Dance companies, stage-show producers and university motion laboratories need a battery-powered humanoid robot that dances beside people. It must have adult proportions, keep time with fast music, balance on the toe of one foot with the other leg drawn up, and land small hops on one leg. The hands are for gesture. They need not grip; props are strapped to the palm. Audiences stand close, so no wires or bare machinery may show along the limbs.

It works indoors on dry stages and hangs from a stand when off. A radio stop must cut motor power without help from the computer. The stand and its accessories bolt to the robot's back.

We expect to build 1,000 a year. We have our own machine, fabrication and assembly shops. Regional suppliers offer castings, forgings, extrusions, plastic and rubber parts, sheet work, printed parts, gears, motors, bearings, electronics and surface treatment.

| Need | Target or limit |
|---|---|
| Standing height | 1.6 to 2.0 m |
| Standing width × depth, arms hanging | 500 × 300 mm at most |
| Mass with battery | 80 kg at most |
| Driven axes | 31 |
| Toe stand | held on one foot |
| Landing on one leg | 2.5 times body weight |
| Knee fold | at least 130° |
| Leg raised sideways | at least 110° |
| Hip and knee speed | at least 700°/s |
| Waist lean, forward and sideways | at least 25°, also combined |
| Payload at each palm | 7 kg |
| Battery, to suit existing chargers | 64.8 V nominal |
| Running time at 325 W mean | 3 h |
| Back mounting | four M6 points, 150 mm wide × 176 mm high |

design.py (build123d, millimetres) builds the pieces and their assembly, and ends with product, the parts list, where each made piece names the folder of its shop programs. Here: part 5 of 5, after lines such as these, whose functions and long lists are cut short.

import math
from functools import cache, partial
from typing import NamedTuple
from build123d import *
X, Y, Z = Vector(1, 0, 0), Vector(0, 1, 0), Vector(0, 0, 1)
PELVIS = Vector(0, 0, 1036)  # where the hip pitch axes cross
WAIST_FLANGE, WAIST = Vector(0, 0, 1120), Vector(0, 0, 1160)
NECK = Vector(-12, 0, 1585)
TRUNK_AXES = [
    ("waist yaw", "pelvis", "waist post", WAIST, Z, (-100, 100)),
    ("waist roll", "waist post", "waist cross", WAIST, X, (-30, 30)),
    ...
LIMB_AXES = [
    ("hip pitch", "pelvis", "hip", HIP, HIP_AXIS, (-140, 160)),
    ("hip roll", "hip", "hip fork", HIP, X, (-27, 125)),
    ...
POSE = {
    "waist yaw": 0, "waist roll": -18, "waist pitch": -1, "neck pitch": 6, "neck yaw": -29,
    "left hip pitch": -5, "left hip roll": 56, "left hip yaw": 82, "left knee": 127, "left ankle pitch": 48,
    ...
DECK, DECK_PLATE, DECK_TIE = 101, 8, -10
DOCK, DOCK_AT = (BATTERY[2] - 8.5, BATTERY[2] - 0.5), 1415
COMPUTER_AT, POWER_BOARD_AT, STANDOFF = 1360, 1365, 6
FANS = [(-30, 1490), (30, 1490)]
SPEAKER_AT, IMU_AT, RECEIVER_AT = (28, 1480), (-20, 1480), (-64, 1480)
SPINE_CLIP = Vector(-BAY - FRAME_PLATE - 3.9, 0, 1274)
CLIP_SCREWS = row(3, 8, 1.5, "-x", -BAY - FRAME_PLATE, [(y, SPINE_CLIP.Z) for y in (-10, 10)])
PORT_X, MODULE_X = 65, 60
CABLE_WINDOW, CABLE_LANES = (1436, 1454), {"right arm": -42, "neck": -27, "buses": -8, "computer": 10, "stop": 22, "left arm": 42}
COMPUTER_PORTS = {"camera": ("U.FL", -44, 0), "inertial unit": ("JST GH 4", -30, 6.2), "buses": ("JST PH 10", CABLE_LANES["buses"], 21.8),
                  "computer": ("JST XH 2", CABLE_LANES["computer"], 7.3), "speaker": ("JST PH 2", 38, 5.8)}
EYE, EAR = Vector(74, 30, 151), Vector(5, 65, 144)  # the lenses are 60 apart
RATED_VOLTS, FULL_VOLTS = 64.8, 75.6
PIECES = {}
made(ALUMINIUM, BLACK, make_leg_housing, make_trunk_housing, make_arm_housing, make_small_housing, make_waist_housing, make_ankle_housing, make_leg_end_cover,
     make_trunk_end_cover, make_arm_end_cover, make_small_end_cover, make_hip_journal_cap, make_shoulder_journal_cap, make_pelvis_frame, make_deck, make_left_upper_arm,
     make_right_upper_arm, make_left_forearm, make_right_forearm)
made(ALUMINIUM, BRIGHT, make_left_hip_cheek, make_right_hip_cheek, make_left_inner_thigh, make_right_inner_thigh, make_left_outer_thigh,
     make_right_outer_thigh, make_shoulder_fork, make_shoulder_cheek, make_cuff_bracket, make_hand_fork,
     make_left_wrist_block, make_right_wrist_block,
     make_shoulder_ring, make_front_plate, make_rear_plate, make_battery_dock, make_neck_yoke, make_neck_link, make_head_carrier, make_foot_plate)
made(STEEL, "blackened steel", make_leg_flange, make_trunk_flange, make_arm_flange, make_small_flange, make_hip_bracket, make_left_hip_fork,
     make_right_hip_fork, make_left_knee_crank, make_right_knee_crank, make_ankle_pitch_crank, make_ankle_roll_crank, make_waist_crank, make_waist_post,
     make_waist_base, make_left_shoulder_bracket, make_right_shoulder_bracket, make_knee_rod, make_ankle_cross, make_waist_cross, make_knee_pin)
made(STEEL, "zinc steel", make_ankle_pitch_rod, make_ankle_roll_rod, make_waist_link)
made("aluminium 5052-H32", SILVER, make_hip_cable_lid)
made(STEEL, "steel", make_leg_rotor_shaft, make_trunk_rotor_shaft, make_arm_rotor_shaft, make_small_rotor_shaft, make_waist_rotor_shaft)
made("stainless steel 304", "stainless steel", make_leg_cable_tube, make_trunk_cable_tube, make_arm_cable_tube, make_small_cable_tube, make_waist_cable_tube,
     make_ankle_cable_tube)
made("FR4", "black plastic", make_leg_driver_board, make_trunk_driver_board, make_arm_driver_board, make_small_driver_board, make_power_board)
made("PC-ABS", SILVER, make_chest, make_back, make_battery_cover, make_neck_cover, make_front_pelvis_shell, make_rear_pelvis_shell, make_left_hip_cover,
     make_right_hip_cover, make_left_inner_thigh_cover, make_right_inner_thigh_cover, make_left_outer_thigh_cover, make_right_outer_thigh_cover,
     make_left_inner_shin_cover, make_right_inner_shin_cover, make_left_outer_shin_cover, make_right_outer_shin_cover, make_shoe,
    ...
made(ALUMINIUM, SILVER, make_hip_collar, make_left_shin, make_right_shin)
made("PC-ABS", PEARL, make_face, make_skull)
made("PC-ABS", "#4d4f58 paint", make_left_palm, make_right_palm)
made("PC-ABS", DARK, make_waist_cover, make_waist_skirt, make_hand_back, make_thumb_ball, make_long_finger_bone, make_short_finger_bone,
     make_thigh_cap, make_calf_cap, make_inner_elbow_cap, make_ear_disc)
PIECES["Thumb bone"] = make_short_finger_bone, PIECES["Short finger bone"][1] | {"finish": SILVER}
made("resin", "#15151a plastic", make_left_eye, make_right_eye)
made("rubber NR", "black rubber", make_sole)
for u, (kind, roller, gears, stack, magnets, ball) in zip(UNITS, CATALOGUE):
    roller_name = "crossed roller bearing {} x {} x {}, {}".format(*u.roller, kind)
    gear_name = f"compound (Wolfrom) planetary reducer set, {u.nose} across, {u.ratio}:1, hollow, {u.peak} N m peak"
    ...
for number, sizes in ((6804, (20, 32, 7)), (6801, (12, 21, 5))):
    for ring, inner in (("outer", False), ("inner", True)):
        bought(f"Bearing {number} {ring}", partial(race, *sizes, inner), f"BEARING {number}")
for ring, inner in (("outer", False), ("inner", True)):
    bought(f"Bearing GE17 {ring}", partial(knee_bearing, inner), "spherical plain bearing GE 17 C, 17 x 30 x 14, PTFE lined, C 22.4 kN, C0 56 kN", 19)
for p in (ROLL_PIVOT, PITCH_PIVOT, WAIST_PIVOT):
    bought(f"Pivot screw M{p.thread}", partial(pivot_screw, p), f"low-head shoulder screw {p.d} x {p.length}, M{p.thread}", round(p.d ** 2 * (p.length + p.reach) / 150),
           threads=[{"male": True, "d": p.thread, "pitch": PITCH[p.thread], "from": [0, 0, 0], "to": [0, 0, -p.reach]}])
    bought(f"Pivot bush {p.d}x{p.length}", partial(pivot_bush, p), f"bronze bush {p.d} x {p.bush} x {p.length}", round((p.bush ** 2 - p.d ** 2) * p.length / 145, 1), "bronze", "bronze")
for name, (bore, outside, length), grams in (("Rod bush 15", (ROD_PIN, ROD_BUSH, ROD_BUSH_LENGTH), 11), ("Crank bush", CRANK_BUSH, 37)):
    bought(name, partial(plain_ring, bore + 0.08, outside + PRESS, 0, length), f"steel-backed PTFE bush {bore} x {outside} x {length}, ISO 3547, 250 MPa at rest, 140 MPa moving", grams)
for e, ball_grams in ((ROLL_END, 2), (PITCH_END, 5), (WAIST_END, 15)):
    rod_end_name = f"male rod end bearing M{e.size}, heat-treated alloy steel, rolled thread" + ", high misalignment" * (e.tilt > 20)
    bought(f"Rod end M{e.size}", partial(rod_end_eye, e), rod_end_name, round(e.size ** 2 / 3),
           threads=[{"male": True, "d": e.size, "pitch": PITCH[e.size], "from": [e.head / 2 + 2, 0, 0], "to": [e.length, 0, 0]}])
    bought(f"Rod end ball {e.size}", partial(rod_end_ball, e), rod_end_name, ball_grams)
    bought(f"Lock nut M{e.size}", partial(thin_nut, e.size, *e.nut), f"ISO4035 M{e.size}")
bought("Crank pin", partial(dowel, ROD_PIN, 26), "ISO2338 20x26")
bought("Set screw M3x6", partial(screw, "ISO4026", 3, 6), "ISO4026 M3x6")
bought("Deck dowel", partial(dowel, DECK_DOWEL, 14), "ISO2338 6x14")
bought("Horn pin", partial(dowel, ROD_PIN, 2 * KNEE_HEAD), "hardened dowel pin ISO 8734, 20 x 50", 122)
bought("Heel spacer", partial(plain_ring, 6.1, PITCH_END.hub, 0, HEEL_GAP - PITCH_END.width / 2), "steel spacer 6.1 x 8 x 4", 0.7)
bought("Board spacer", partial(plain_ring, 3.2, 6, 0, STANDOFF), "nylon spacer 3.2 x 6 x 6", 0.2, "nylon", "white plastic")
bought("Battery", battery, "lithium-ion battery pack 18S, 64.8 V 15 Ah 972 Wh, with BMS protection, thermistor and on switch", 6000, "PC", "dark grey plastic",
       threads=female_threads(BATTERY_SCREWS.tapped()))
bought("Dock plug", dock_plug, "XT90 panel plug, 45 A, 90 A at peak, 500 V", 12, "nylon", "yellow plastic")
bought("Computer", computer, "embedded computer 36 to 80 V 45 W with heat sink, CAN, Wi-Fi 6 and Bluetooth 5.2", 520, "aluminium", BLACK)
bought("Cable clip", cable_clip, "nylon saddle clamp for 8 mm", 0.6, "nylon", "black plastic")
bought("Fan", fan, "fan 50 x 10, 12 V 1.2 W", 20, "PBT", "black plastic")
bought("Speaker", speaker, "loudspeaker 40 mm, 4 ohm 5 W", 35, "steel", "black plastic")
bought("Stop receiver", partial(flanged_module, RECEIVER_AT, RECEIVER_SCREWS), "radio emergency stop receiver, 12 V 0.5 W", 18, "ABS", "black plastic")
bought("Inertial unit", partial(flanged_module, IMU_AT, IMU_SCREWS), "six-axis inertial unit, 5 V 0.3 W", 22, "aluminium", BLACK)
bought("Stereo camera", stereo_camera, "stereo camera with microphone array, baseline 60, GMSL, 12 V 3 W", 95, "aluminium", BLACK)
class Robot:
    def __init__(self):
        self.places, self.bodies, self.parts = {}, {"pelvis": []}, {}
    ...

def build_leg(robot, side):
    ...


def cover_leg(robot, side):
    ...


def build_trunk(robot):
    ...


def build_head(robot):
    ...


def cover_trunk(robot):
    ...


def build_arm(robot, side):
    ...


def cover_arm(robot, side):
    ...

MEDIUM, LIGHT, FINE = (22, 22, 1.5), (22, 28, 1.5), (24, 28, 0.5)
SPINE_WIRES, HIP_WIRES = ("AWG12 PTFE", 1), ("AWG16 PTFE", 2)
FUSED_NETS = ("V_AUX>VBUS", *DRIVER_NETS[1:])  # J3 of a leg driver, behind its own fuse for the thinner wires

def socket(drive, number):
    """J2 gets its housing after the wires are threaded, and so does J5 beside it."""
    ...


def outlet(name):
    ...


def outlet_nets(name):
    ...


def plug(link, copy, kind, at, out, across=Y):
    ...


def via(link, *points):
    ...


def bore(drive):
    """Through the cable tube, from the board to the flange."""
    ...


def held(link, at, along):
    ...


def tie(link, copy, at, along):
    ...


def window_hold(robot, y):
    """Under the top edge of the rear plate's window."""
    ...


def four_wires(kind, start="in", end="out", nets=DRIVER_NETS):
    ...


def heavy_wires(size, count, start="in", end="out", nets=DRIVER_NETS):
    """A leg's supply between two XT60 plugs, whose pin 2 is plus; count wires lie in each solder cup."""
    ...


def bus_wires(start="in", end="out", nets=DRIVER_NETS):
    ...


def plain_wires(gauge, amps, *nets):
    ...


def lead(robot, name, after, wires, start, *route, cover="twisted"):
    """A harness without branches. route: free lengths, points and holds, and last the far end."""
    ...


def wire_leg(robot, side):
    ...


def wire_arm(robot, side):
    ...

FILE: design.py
def wire_trunk(robot):
    parts, done = robot.parts, robot.parts["frame done"]
    torso, post, pelvis = robot.link("torso"), robot.link("waist post", WAIST), robot.link("pelvis", PELVIS)
    yoke, neck, head = [robot.link(body, NECK) for body in ("torso", "neck", "head")]
    spine = {"name": "Spine", "after": done, "ends": {}, "wires": [], "holds": {
        "clip": {"by": "Cable clip-1", **held(torso, SPINE_CLIP, -Z)},
        "post": tie(post, parts["waist post"], (-23, -2.7, -23), X), "fork": held(pelvis, (16, 0, 8), X)},
        "runs": [{"via": ["clip", 195, *via(torso, (-52, 0, 1220), (-52, 0, 1175)), *via(post, (-44, 0, -22)), "post"], "cover": "braid"},
                 ["post", 145, *bore(parts["waist yaw"])[::-1], *via(pelvis, (2, 0, 18)), "fork"]]}
    for side, s in (("left", 1), ("right", -1)):
        supply, bus = [socket(parts[f"{side} hip pitch"], number) | {"fitted_in_place": True} for number in (1, 4)]
        leg, hip = f"{side} leg", f"{side} hip"
        spine["ends"] |= {leg: outlet(leg), f"{leg} bus": outlet(f"{leg} bus"), hip: supply, f"{hip} bus": bus}
        spine["wires"] += heavy_wires(*SPINE_WIRES, leg, hip, outlet_nets(leg)) + bus_wires(f"{leg} bus", f"{hip} bus", outlet_nets(leg))
        spine["runs"] += [[leg, 36, "clip"], ["fork", 70, *via(pelvis, (42, s * 5, 4), (56, s * 14, -6)), hip],
                          *[{"via": run, "cover": "twisted"} for run in ([f"{leg} bus", 55, "clip"], ["fork", 55, f"{hip} bus"])]]
    robot.harnesses.append(spine)
    lead(robot, "waist yaw", done, four_wires(MEDIUM, nets=FUSED_NETS), socket(parts["left hip pitch"], 3) | {"keyed": "a red housing and a label"}, 70,
         *via(pelvis, (-45, 18, -11), (-38, 5, -1), (-23, 0, 7)), socket(parts["waist yaw"], 1))
    lead(robot, "waist pitch", done, four_wires(LIGHT, nets=outlet_nets("waist")), outlet("waist"), 140,
         *via(torso, (-77, -40, 1315), (-66, -60, 1275), (-52, -71, 1257)), tie(torso, parts["deck"], (DECK_TIE, -72, 1259), X), 85,
         *via(torso, (20, -62, 1257), (36, -47, 1252), (46, -40, 1243)), socket(parts["waist pitch"], 1))
    lead(robot, "waist roll", done, four_wires(LIGHT), socket(parts["waist pitch"], 2), 98, *via(torso, (37, -31, 1221), (44, -12, 1224), (48, 14, 1225), (48, 30, 1232)),
         socket(parts["waist roll"], 1))
    lead(robot, "neck pitch", done, four_wires(FINE, nets=outlet_nets("neck")), outlet("neck"), 75,
         *via(torso, (-76, -27, 1418), (-68, -27, 1445)), window_hold(robot, CABLE_LANES["neck"]), 146,
         *via(torso, (-16, -14, 1480)), *via(yoke, (-6, -13, -47), (-5, -26, -24)), socket(parts["neck pitch"], 1))
    lead(robot, "neck yaw", done, four_wires(FINE), socket(parts["neck pitch"], 2), 120, *bore(parts["neck pitch"]),
         *via(neck, (0, 28, 1), (0, 31.5, 8), (0, 31, 22), (0, 24, 29), (7, 8, 30)), socket(parts["neck yaw"], 1))

    def port(name):
        kind, y, _ = COMPUTER_PORTS[name]
        return plug(torso, "Computer-1", kind, (PORT_X, y, COMPUTER_AT + 50), Z)

    lead(robot, "battery", done, plain_wires(10, 45, "PACK", "GND"), plug(torso, "Dock plug-1", "solder", (0, DOCK[0] - 3, DOCK_AT), -Y, X) | {"pitch": 11}, 130,
         *via(torso, (-8, -103, 1408), (-26, -95, 1390), (-48, -87, 1378)), outlet("battery"), cover=None)
    for wire, pin in zip(robot.harnesses[-1]["wires"], (2, 1)):
        wire[2] = f"out.{pin}"
    buses = [f"CAN{line}_{bus}" for bus in ("LL", "RL", "LA", "RA", "TR") for line in "HL"]
    for name, wires in (("computer", plain_wires(22, 0.7, "V_PC", "GND")), ("buses", plain_wires(28, 0.05, *buses))):
        y = COMPUTER_PORTS[name][1]
        lead(robot, name, done, wires, outlet(name), 75, *via(torso, (-78, y, 1420), (-68, y, 1445)), window_hold(robot, y), 145,
             *via(torso, (48, y, 1447), (PORT_X, y, 1432)), port(name))
    lead(robot, "stop", done, plain_wires(26, 0.05, "+12V", "GND", "RUN"), outlet("stop"), 75,
         *via(torso, (-76, 22, 1420), (-68, 22, 1445)), window_hold(robot, CABLE_LANES["stop"]), 155, *via(torso, (0, -8, 1460), (48, -46, 1450), (60, -61, 1453)),
         plug(torso, "Stop receiver-1", "JST PH 3", (MODULE_X, RECEIVER_AT[0], RECEIVER_AT[1] - 12), -Z))
    lead(robot, "inertial unit", done, plain_wires(28, 0.06, "+5V", "GND", "RS485_A", "RS485_B"), port("inertial unit"), 60, *via(torso, (68, -27, 1440)),
         plug(torso, "Inertial unit-1", "JST GH 4", (MODULE_X, IMU_AT[0], IMU_AT[1] - 12), -Z))
    lead(robot, "speaker", done, plain_wires(26, 1, "SPK+", "SPK-"), port("speaker"), 60, *via(torso, (65, 48, 1440)),
         plug(torso, "Speaker-1", "lead", (MODULE_X, SPEAKER_AT[0] + 12, SPEAKER_AT[1] - 16), Vector(0, 0.6, -0.8), X))
    for name, fan_copy, y, s in (("right fan", "Fan-1", -48, -1), ("left fan", "Fan-2", 33, 1)):
        lead(robot, name, done, plain_wires(26, 0.1, "+12V", "GND"), outlet(name), 105, *via(torso, (-84, y, 1402), (-80, s * 51, 1435)),
             plug(torso, fan_copy, "lead", (-57, s * 50, FANS[0][1] - 25), -Z))
    lead(robot, "camera", done, [], port("camera") | {"exit": list(torso.toward(X))}, 205, *via(torso, (84, -42, 1428), (56, -38, 1450), (20, -12, 1490), (22, -14, 1538)),
         tie(yoke, parts["neck yoke"], (16, -29, -42.3), -X), 225, *via(yoke, (4, -29, -28)), *via(neck, (12, -29, -4), (5, -19, 22), (1, -6, 28)),
         *bore(parts["neck yaw"]), *via(head, (2, 0, 110)),
         plug(head, "Stereo camera-1", "U.FL", (16, 0, EYE.Z), -X) | {"exit": list(head.toward(-Z))}, cover=None)
    robot.harnesses[-1]["cables"] = [{"kind": "coax", "d": 1.13, "from": "in", "to": "out", "amps": 0.25}]


def build_robot():
    robot = Robot()
    robot.link("pelvis", PELVIS).fit("Pelvis frame")
    for side in ("right", "left"):
        build_leg(robot, side)
    build_trunk(robot)
    build_head(robot)
    for side in ("left", "right"):
        build_arm(robot, side)
    wire_trunk(robot)
    for side in ("left", "right"):
        wire_leg(robot, side)
        wire_arm(robot, side)
    robot.link("torso").fit("Cable clip", -X, 30)
    robot.link("torso").screw(CLIP_SCREWS)
    cover_trunk(robot)
    for side in ("left", "right"):
        cover_leg(robot, side)
        cover_arm(robot, side)
    return robot


def figure(seconds, **angles):
    names = [axis[0] for axis in TRUNK_AXES] + [f"{side} {axis[0]}" for side in ("left", "right") for axis in LIMB_AXES]
    return {"move": {n: angles.get(n.replace(" ", "_"), POSE.get(n, 0)) - POSE.get(n, 0) for n in names}, "seconds": seconds}


SHOW = [
    figure(1.6, left_hip_roll=75, left_knee=10, left_ankle_pitch=55, waist_roll=-5, waist_yaw=25, neck_yaw=40, neck_pitch=-8,
           left_shoulder_pitch=-70, left_shoulder_roll=85, left_elbow=-45, left_wrist_yaw=-30, right_shoulder_pitch=-80, right_elbow=-15,
           right_wrist_yaw=15, right_forearm_roll=30),
    figure(1.6, left_hip_pitch=-70, left_hip_roll=30, left_hip_yaw=10, left_knee=45, left_ankle_pitch=5, left_ankle_roll=8, right_hip_pitch=-10,
           right_hip_roll=22, right_hip_yaw=60, right_knee=40, right_ankle_pitch=30, right_ankle_roll=-6, waist_roll=-10, waist_pitch=-10, waist_yaw=-30, neck_yaw=-10,
           neck_pitch=15, left_shoulder_pitch=-140, left_shoulder_yaw=-50, left_elbow=-50, left_forearm_roll=20, left_wrist_pitch=20,
           right_shoulder_pitch=0, right_shoulder_roll=60, right_shoulder_yaw=0, right_elbow=-70, right_wrist_pitch=-20),
    figure(1.4, left_hip_pitch=35, left_hip_roll=35, left_hip_yaw=50, left_knee=70, waist_pitch=15, waist_roll=-10, left_shoulder_pitch=-40, right_shoulder_pitch=-90),
    figure(1.4),
]

if __name__ == "__main__":
    robot = build_robot()
    assembly = Compound(children=[
        *robot.copies("Pelvis frame"),  # Pelvis frame
        *robot.copies("Leg housing"),  # Leg housing
        *robot.copies("Leg output bearing outer"),  # Leg output bearing outer
        *robot.copies("Leg output bearing inner"),  # Leg output bearing inner
        *robot.copies("Leg flange"),  # Leg flange
        *robot.copies("Leg ring gear"),  # Leg ring gear
        *robot.copies("Leg planet carrier"),  # Leg planet carrier
        *robot.copies("Leg stator"),  # Leg stator
        *robot.copies("Leg rotor shaft"),  # Leg rotor shaft
        *robot.copies("Leg rotor"),  # Leg rotor
        *robot.copies("Bearing 6704 outer"),  # Bearing 6704 outer
        *robot.copies("Bearing 6704 inner"),  # Bearing 6704 inner
        *robot.copies("Leg sun gear"),  # Leg sun gear
        *robot.copies("Leg end cover"),  # Leg end cover
        *robot.copies("Leg rotor encoder magnet"),  # Leg rotor encoder magnet
        *robot.copies("Leg cable tube"),  # Leg cable tube
        *robot.copies("Leg output encoder magnet"),  # Leg output encoder magnet
        *robot.copies("Leg driver board"),  # Leg driver board
        *robot.copies("Cap screw M2.5x6"),  # Cap screw M2.5x6
        *robot.copies("Cap screw M3x8"),  # Cap screw M3x8
        *robot.copies("Countersunk screw M5x12"),  # Countersunk screw M5x12
        *robot.copies("Hip collar"),  # Hip collar
        *robot.copies("Hip bracket"),  # Hip bracket
        *robot.copies("Cap screw M6x20"),  # Cap screw M6x20
        *robot.copies("Cap screw M5x12"),  # Cap screw M5x12
        *robot.copies("Right hip fork"),  # Right hip fork
        *robot.copies("Hip journal cap"),  # Hip journal cap
        *robot.copies("Bearing 6804 outer"),  # Bearing 6804 outer
        *robot.copies("Bearing 6804 inner"),  # Bearing 6804 inner
        *robot.copies("Cap screw M3x20"),  # Cap screw M3x20
        *robot.copies("Right hip cheek"),  # Right hip cheek
        *robot.copies("Cap screw M5x16"),  # Cap screw M5x16
        *robot.copies("Right inner thigh"),  # Right inner thigh
        *robot.copies("Right knee crank"),  # Right knee crank
        *robot.copies("Right shin"),  # Right shin
        *robot.copies("Knee pin"),  # Knee pin
        *robot.copies("Bearing GE17 outer"),  # Bearing GE17 outer
        *robot.copies("Bearing GE17 inner"),  # Bearing GE17 inner
        *robot.copies("Knee rod"),  # Knee rod
        *robot.copies("Rod bush 15"),  # Rod bush 15
        *robot.copies("Crank pin"),  # Crank pin
        *robot.copies("Set screw M3x6"),  # Set screw M3x6
        *robot.copies("Horn pin"),  # Horn pin
        *robot.copies("Right outer thigh"),  # Right outer thigh
        *robot.copies("Crank bush"),  # Crank bush
        *robot.copies("Cap screw M5x20"),  # Cap screw M5x20
        *robot.copies("Cap screw M6x40"),  # Cap screw M6x40
        *robot.copies("Ankle housing"),  # Ankle housing
        *robot.copies("Ankle output bearing outer"),  # Ankle output bearing outer
        *robot.copies("Ankle output bearing inner"),  # Ankle output bearing inner
        *robot.copies("Ankle ring gear"),  # Ankle ring gear
        *robot.copies("Ankle planet carrier"),  # Ankle planet carrier
        *robot.copies("Ankle sun gear"),  # Ankle sun gear
        *robot.copies("Ankle cable tube"),  # Ankle cable tube
        *robot.copies("Small housing"),  # Small housing
        *robot.copies("Small output bearing outer"),  # Small output bearing outer
        *robot.copies("Small output bearing inner"),  # Small output bearing inner
        *robot.copies("Small flange"),  # Small flange
        *robot.copies("Small ring gear"),  # Small ring gear
        *robot.copies("Small planet carrier"),  # Small planet carrier
        *robot.copies("Small stator"),  # Small stator
        *robot.copies("Small rotor shaft"),  # Small rotor shaft
        *robot.copies("Small rotor"),  # Small rotor
        *robot.copies("Bearing 6700 outer"),  # Bearing 6700 outer
        *robot.copies("Bearing 6700 inner"),  # Bearing 6700 inner
        *robot.copies("Small sun gear"),  # Small sun gear
        *robot.copies("Small end cover"),  # Small end cover
        *robot.copies("Small rotor encoder magnet"),  # Small rotor encoder magnet
        *robot.copies("Small cable tube"),  # Small cable tube
        *robot.copies("Small output encoder magnet"),  # Small output encoder magnet
        *robot.copies("Small driver board"),  # Small driver board
        *robot.copies("Cap screw M2x6"),  # Cap screw M2x6
        *robot.copies("Ankle roll crank"),  # Ankle roll crank
        *robot.copies("Cap screw M2.5x12"),  # Cap screw M2.5x12
        *robot.copies("Arm housing"),  # Arm housing
        *robot.copies("Arm output bearing outer"),  # Arm output bearing outer
        *robot.copies("Arm output bearing inner"),  # Arm output bearing inner
        *robot.copies("Arm flange"),  # Arm flange
        *robot.copies("Arm ring gear"),  # Arm ring gear
        *robot.copies("Arm planet carrier"),  # Arm planet carrier
        *robot.copies("Arm stator"),  # Arm stator
        *robot.copies("Arm rotor shaft"),  # Arm rotor shaft
        *robot.copies("Arm rotor"),  # Arm rotor
        *robot.copies("Bearing 6701 outer"),  # Bearing 6701 outer
        *robot.copies("Bearing 6701 inner"),  # Bearing 6701 inner
        *robot.copies("Arm sun gear"),  # Arm sun gear
        *robot.copies("Arm end cover"),  # Arm end cover
        *robot.copies("Arm rotor encoder magnet"),  # Arm rotor encoder magnet
        *robot.copies("Arm cable tube"),  # Arm cable tube
        *robot.copies("Arm output encoder magnet"),  # Arm output encoder magnet

        *robot.copies("Arm driver board"),  # Arm driver board
        *robot.copies("Ankle pitch crank"),  # Ankle pitch crank
        *robot.copies("Cap screw M3x16"),  # Cap screw M3x16
        *robot.copies("Ankle cross"),  # Ankle cross
        *robot.copies("Pivot bush 16x18"),  # Pivot bush 16x18
        *robot.copies("Pivot screw M12"),  # Pivot screw M12
        *robot.copies("Ankle roll rod"),  # Ankle roll rod
        *robot.copies("Rod end M4"),  # Rod end M4
        *robot.copies("Rod end ball 4"),  # Rod end ball 4
        *robot.copies("Lock nut M4"),  # Lock nut M4
        *robot.copies("Button screw M4x12"),  # Button screw M4x12
        *robot.copies("Button screw M4x16"),  # Button screw M4x16
        *robot.copies("Ankle pitch rod"),  # Ankle pitch rod
        *robot.copies("Rod end M6"),  # Rod end M6
        *robot.copies("Rod end ball 6"),  # Rod end ball 6
        *robot.copies("Lock nut M6"),  # Lock nut M6
        *robot.copies("Button screw M6x14"),  # Button screw M6x14
        *robot.copies("Right inner shin cover"),  # Right inner shin cover
        *robot.copies("Right outer shin cover"),  # Right outer shin cover
        *robot.copies("Tapping screw 2.9x25"),  # Tapping screw 2.9x25
        *robot.copies("Tapping screw 2.9x13"),  # Tapping screw 2.9x13
        *robot.copies("Calf cap"),  # Calf cap
        *robot.copies("Foot plate"),  # Foot plate
        *robot.copies("Shoe"),  # Shoe
        *robot.copies("Tapping screw 2.9x9.5"),  # Tapping screw 2.9x9.5
        *robot.copies("Sole"),  # Sole
        *robot.copies("Pivot bush 8x8"),  # Pivot bush 8x8
        *robot.copies("Pivot screw M6"),  # Pivot screw M6
        *robot.copies("Heel spacer"),  # Heel spacer
        *robot.copies("Cap screw M6x35"),  # Cap screw M6x35
        *robot.copies("Ankle cap"),  # Ankle cap
        *robot.copies("Left hip fork"),  # Left hip fork
        *robot.copies("Left hip cheek"),  # Left hip cheek
        *robot.copies("Left inner thigh"),  # Left inner thigh
        *robot.copies("Left knee crank"),  # Left knee crank
        *robot.copies("Left shin"),  # Left shin
        *robot.copies("Left outer thigh"),  # Left outer thigh
        *robot.copies("Left inner shin cover"),  # Left inner shin cover
        *robot.copies("Left outer shin cover"),  # Left outer shin cover
        *robot.copies("Trunk housing"),  # Trunk housing
        *robot.copies("Trunk output bearing outer"),  # Trunk output bearing outer
        *robot.copies("Trunk output bearing inner"),  # Trunk output bearing inner
        *robot.copies("Trunk flange"),  # Trunk flange
        *robot.copies("Trunk ring gear"),  # Trunk ring gear
        *robot.copies("Trunk planet carrier"),  # Trunk planet carrier
        *robot.copies("Trunk stator"),  # Trunk stator
        *robot.copies("Trunk rotor shaft"),  # Trunk rotor shaft
        *robot.copies("Trunk rotor"),  # Trunk rotor
        *robot.copies("Bearing 6703 outer"),  # Bearing 6703 outer
        *robot.copies("Bearing 6703 inner"),  # Bearing 6703 inner
        *robot.copies("Trunk sun gear"),  # Trunk sun gear
        *robot.copies("Trunk end cover"),  # Trunk end cover
        *robot.copies("Trunk rotor encoder magnet"),  # Trunk rotor encoder magnet
        *robot.copies("Trunk cable tube"),  # Trunk cable tube
        *robot.copies("Trunk output encoder magnet"),  # Trunk output encoder magnet
        *robot.copies("Trunk driver board"),  # Trunk driver board
        *robot.copies("Waist post"),  # Waist post
        *robot.copies("Cap screw M4x16"),  # Cap screw M4x16
        *robot.copies("Waist cross"),  # Waist cross
        *robot.copies("Pivot bush 12x10"),  # Pivot bush 12x10
        *robot.copies("Pivot screw M8"),  # Pivot screw M8
        *robot.copies("Waist base"),  # Waist base
        *robot.copies("Waist housing"),  # Waist housing
        *robot.copies("Waist output bearing outer"),  # Waist output bearing outer
        *robot.copies("Waist output bearing inner"),  # Waist output bearing inner
        *robot.copies("Waist ring gear"),  # Waist ring gear
        *robot.copies("Waist planet carrier"),  # Waist planet carrier
        *robot.copies("Waist stator"),  # Waist stator
        *robot.copies("Waist rotor shaft"),  # Waist rotor shaft
        *robot.copies("Waist rotor"),  # Waist rotor
        *robot.copies("Waist sun gear"),  # Waist sun gear
        *robot.copies("Waist rotor encoder magnet"),  # Waist rotor encoder magnet
        *robot.copies("Waist cable tube"),  # Waist cable tube
        *robot.copies("Waist output encoder magnet"),  # Waist output encoder magnet
        *robot.copies("Waist crank"),  # Waist crank
        *robot.copies("Waist link"),  # Waist link
        *robot.copies("Rod end M8"),  # Rod end M8
        *robot.copies("Rod end ball 8"),  # Rod end ball 8
        *robot.copies("Lock nut M8"),  # Lock nut M8
        *robot.copies("Button screw M8x25"),  # Button screw M8x25
        *robot.copies("Deck dowel"),  # Deck dowel
        *robot.copies("Deck"),  # Deck
        *robot.copies("Front plate"),  # Front plate
        *robot.copies("Battery dock"),  # Battery dock
        *robot.copies("Cap screw M4x12"),  # Cap screw M4x12
        *robot.copies("Dock plug"),  # Dock plug
        *robot.copies("Cap screw M2.5x8"),  # Cap screw M2.5x8
        *robot.copies("Shoulder ring"),  # Shoulder ring
        *robot.copies("Cap screw M4x10"),  # Cap screw M4x10
        *robot.copies("Neck yoke"),  # Neck yoke
        *robot.copies("Rear plate"),  # Rear plate
        *robot.copies("Board spacer"),  # Board spacer
        *robot.copies("Power board"),  # Power board
        *robot.copies("Cap screw M3x12"),  # Cap screw M3x12
        *robot.copies("Fan"),  # Fan
        *robot.copies("Computer"),  # Computer
        *robot.copies("Speaker"),  # Speaker
        *robot.copies("Inertial unit"),  # Inertial unit
        *robot.copies("Stop receiver"),  # Stop receiver
        *robot.copies("Neck link"),  # Neck link
        *robot.copies("Cap screw M2x16"),  # Cap screw M2x16
        *robot.copies("Nape"),  # Nape
        *robot.copies("Head carrier"),  # Head carrier
        *robot.copies("Stereo camera"),  # Stereo camera
        *robot.copies("Left shoulder bracket"),  # Left shoulder bracket
        *robot.copies("Left shoulder front cover"),  # Left shoulder front cover
        *robot.copies("Tapping screw 2.9x19"),  # Tapping screw 2.9x19
        *robot.copies("Shoulder fork"),  # Shoulder fork
        *robot.copies("Shoulder journal cap"),  # Shoulder journal cap
        *robot.copies("Bearing 6801 outer"),  # Bearing 6801 outer
        *robot.copies("Bearing 6801 inner"),  # Bearing 6801 inner
        *robot.copies("Left shoulder rear cover"),  # Left shoulder rear cover
        *robot.copies("Shoulder cheek"),  # Shoulder cheek
        *robot.copies("Left upper arm"),  # Left upper arm
        *robot.copies("Left forearm"),  # Left forearm
        *robot.copies("Cuff bracket"),  # Cuff bracket
        *robot.copies("Left wrist block"),  # Left wrist block
        *robot.copies("Hand fork"),  # Hand fork
        *robot.copies("Hand back"),  # Hand back
        *robot.copies("Left palm"),  # Left palm
        *robot.copies("Tapping screw 2.9x16"),  # Tapping screw 2.9x16
        *robot.copies("Thumb ball"),  # Thumb ball
        *robot.copies("Long finger bone"),  # Long finger bone
        *robot.copies("Short finger bone"),  # Short finger bone
        *robot.copies("Fingertip"),  # Fingertip
        *robot.copies("Thumb bone"),  # Thumb bone
        *robot.copies("Right shoulder bracket"),  # Right shoulder bracket
        *robot.copies("Right shoulder front cover"),  # Right shoulder front cover
        *robot.copies("Right shoulder rear cover"),  # Right shoulder rear cover
        *robot.copies("Right upper arm"),  # Right upper arm
        *robot.copies("Right forearm"),  # Right forearm
        *robot.copies("Right wrist block"),  # Right wrist block
        *robot.copies("Right palm"),  # Right palm
        *robot.copies("Cable clip"),  # Cable clip
        *robot.copies("Rear pelvis shell"),  # Rear pelvis shell
        *robot.copies("Front pelvis shell"),  # Front pelvis shell
        *robot.copies("Neck cover"),  # Neck cover
        *robot.copies("Countersunk screw M3x8"),  # Countersunk screw M3x8
        *robot.copies("Waist cover"),  # Waist cover
        *robot.copies("Waist skirt"),  # Waist skirt
        *robot.copies("Chest"),  # Chest
        *robot.copies("Tapping screw 4.2x13"),  # Tapping screw 4.2x13
        *robot.copies("Back"),  # Back
        *robot.copies("Cap screw M6x10"),  # Cap screw M6x10
        *robot.copies("Battery"),  # Battery
        *robot.copies("Battery cover"),  # Battery cover
        *robot.copies("Face"),  # Face
        *robot.copies("Left eye"),  # Left eye
        *robot.copies("Right eye"),  # Right eye
        *robot.copies("Skull"),  # Skull
        *robot.copies("Ear disc"),  # Ear disc
        *robot.copies("Left hip cover"),  # Left hip cover
        *robot.copies("Hip cable lid"),  # Hip cable lid
        *robot.copies("Right hip cover"),  # Right hip cover
        *robot.copies("Left outer thigh cover"),  # Left outer thigh cover
        *robot.copies("Left inner thigh cover"),  # Left inner thigh cover
        *robot.copies("Tapping screw 4.2x22"),  # Tapping screw 4.2x22
        *robot.copies("Thigh cap"),  # Thigh cap
        *robot.copies("Shoulder fork cover"),  # Shoulder fork cover
        *robot.copies("Cuff cover"),  # Cuff cover
        *robot.copies("Wrist cover"),  # Wrist cover
        *robot.copies("Button screw M2.5x8"),  # Button screw M2.5x8
        *robot.copies("Left outer forearm cover"),  # Left outer forearm cover
        *robot.copies("Left inner forearm cover"),  # Left inner forearm cover
        *robot.copies("Left outer arm cover"),  # Left outer arm cover
        *robot.copies("Left inner arm cover"),  # Left inner arm cover
        *robot.copies("Outer elbow cap"),  # Outer elbow cap
        *robot.copies("Inner elbow cap"),  # Inner elbow cap
        *robot.copies("Right outer thigh cover"),  # Right outer thigh cover
        *robot.copies("Right inner thigh cover"),  # Right inner thigh cover
        *robot.copies("Right outer forearm cover"),  # Right outer forearm cover
        *robot.copies("Right inner forearm cover"),  # Right inner forearm cover
        *robot.copies("Right outer arm cover"),  # Right outer arm cover
        *robot.copies("Right inner arm cover"),  # Right inner arm cover
    ])
    product = {
        "name": "Unitree H2 humanoid robot",
        "yearly": 1000,
        "pieces": {name: PIECES[name][1] for name in robot.places},
        "bodies": robot.bodies,
        "joins": robot.joins,
        "joints": robot.joints,
        "loops": robot.loops,
        "couples": robot.couples,
        "drives": robot.drives,
        "tools": robot.tools,
        "balances": True,
        # Rails. PACK: the battery, 64.8 V (75.6 full), by AWG10 and XT90 to the power board, there two 30 A fuses side by side. VBUS: PACK behind the switch that the radio stop opens.
        # From VBUS: V_LL, V_RL 30 A (hips and knees, on XT60), and from these V_AUX 6.3 A (ankles, waist yaw); V_LA, V_RA 6.3 A (arms); V_TR 6.3 A (waist, neck).
        # The branch fuses are slow, so that they bear the motors' peaks.
        # Ahead of the switch: V_PC 2 A (the computer), and from it +12V 1 A (fans, stop receiver). The computer gives 5 V to the inertial unit.
        # Each stator is soldered into the driver board of its own joint, which carries the rotor's and the output's encoder; there are no brakes.
        # The harness named after a joint brings its driver the branch's rail and CAN bus from the driver before it (at hips and knees the bus is a harness of its own); Spine feeds the hips.
        # Stop, Left fan and Right fan end on the power board; Camera, Inertial unit and Speaker on the computer, which Buses links to the five CAN buses.
        "harnesses": robot.harnesses,
        "order": robot.order,
        "show": SHOW,
        "spec": {"grams": 70000, "volts": RATED_VOLTS, "watts": 325, "run_hours": 3},
    }
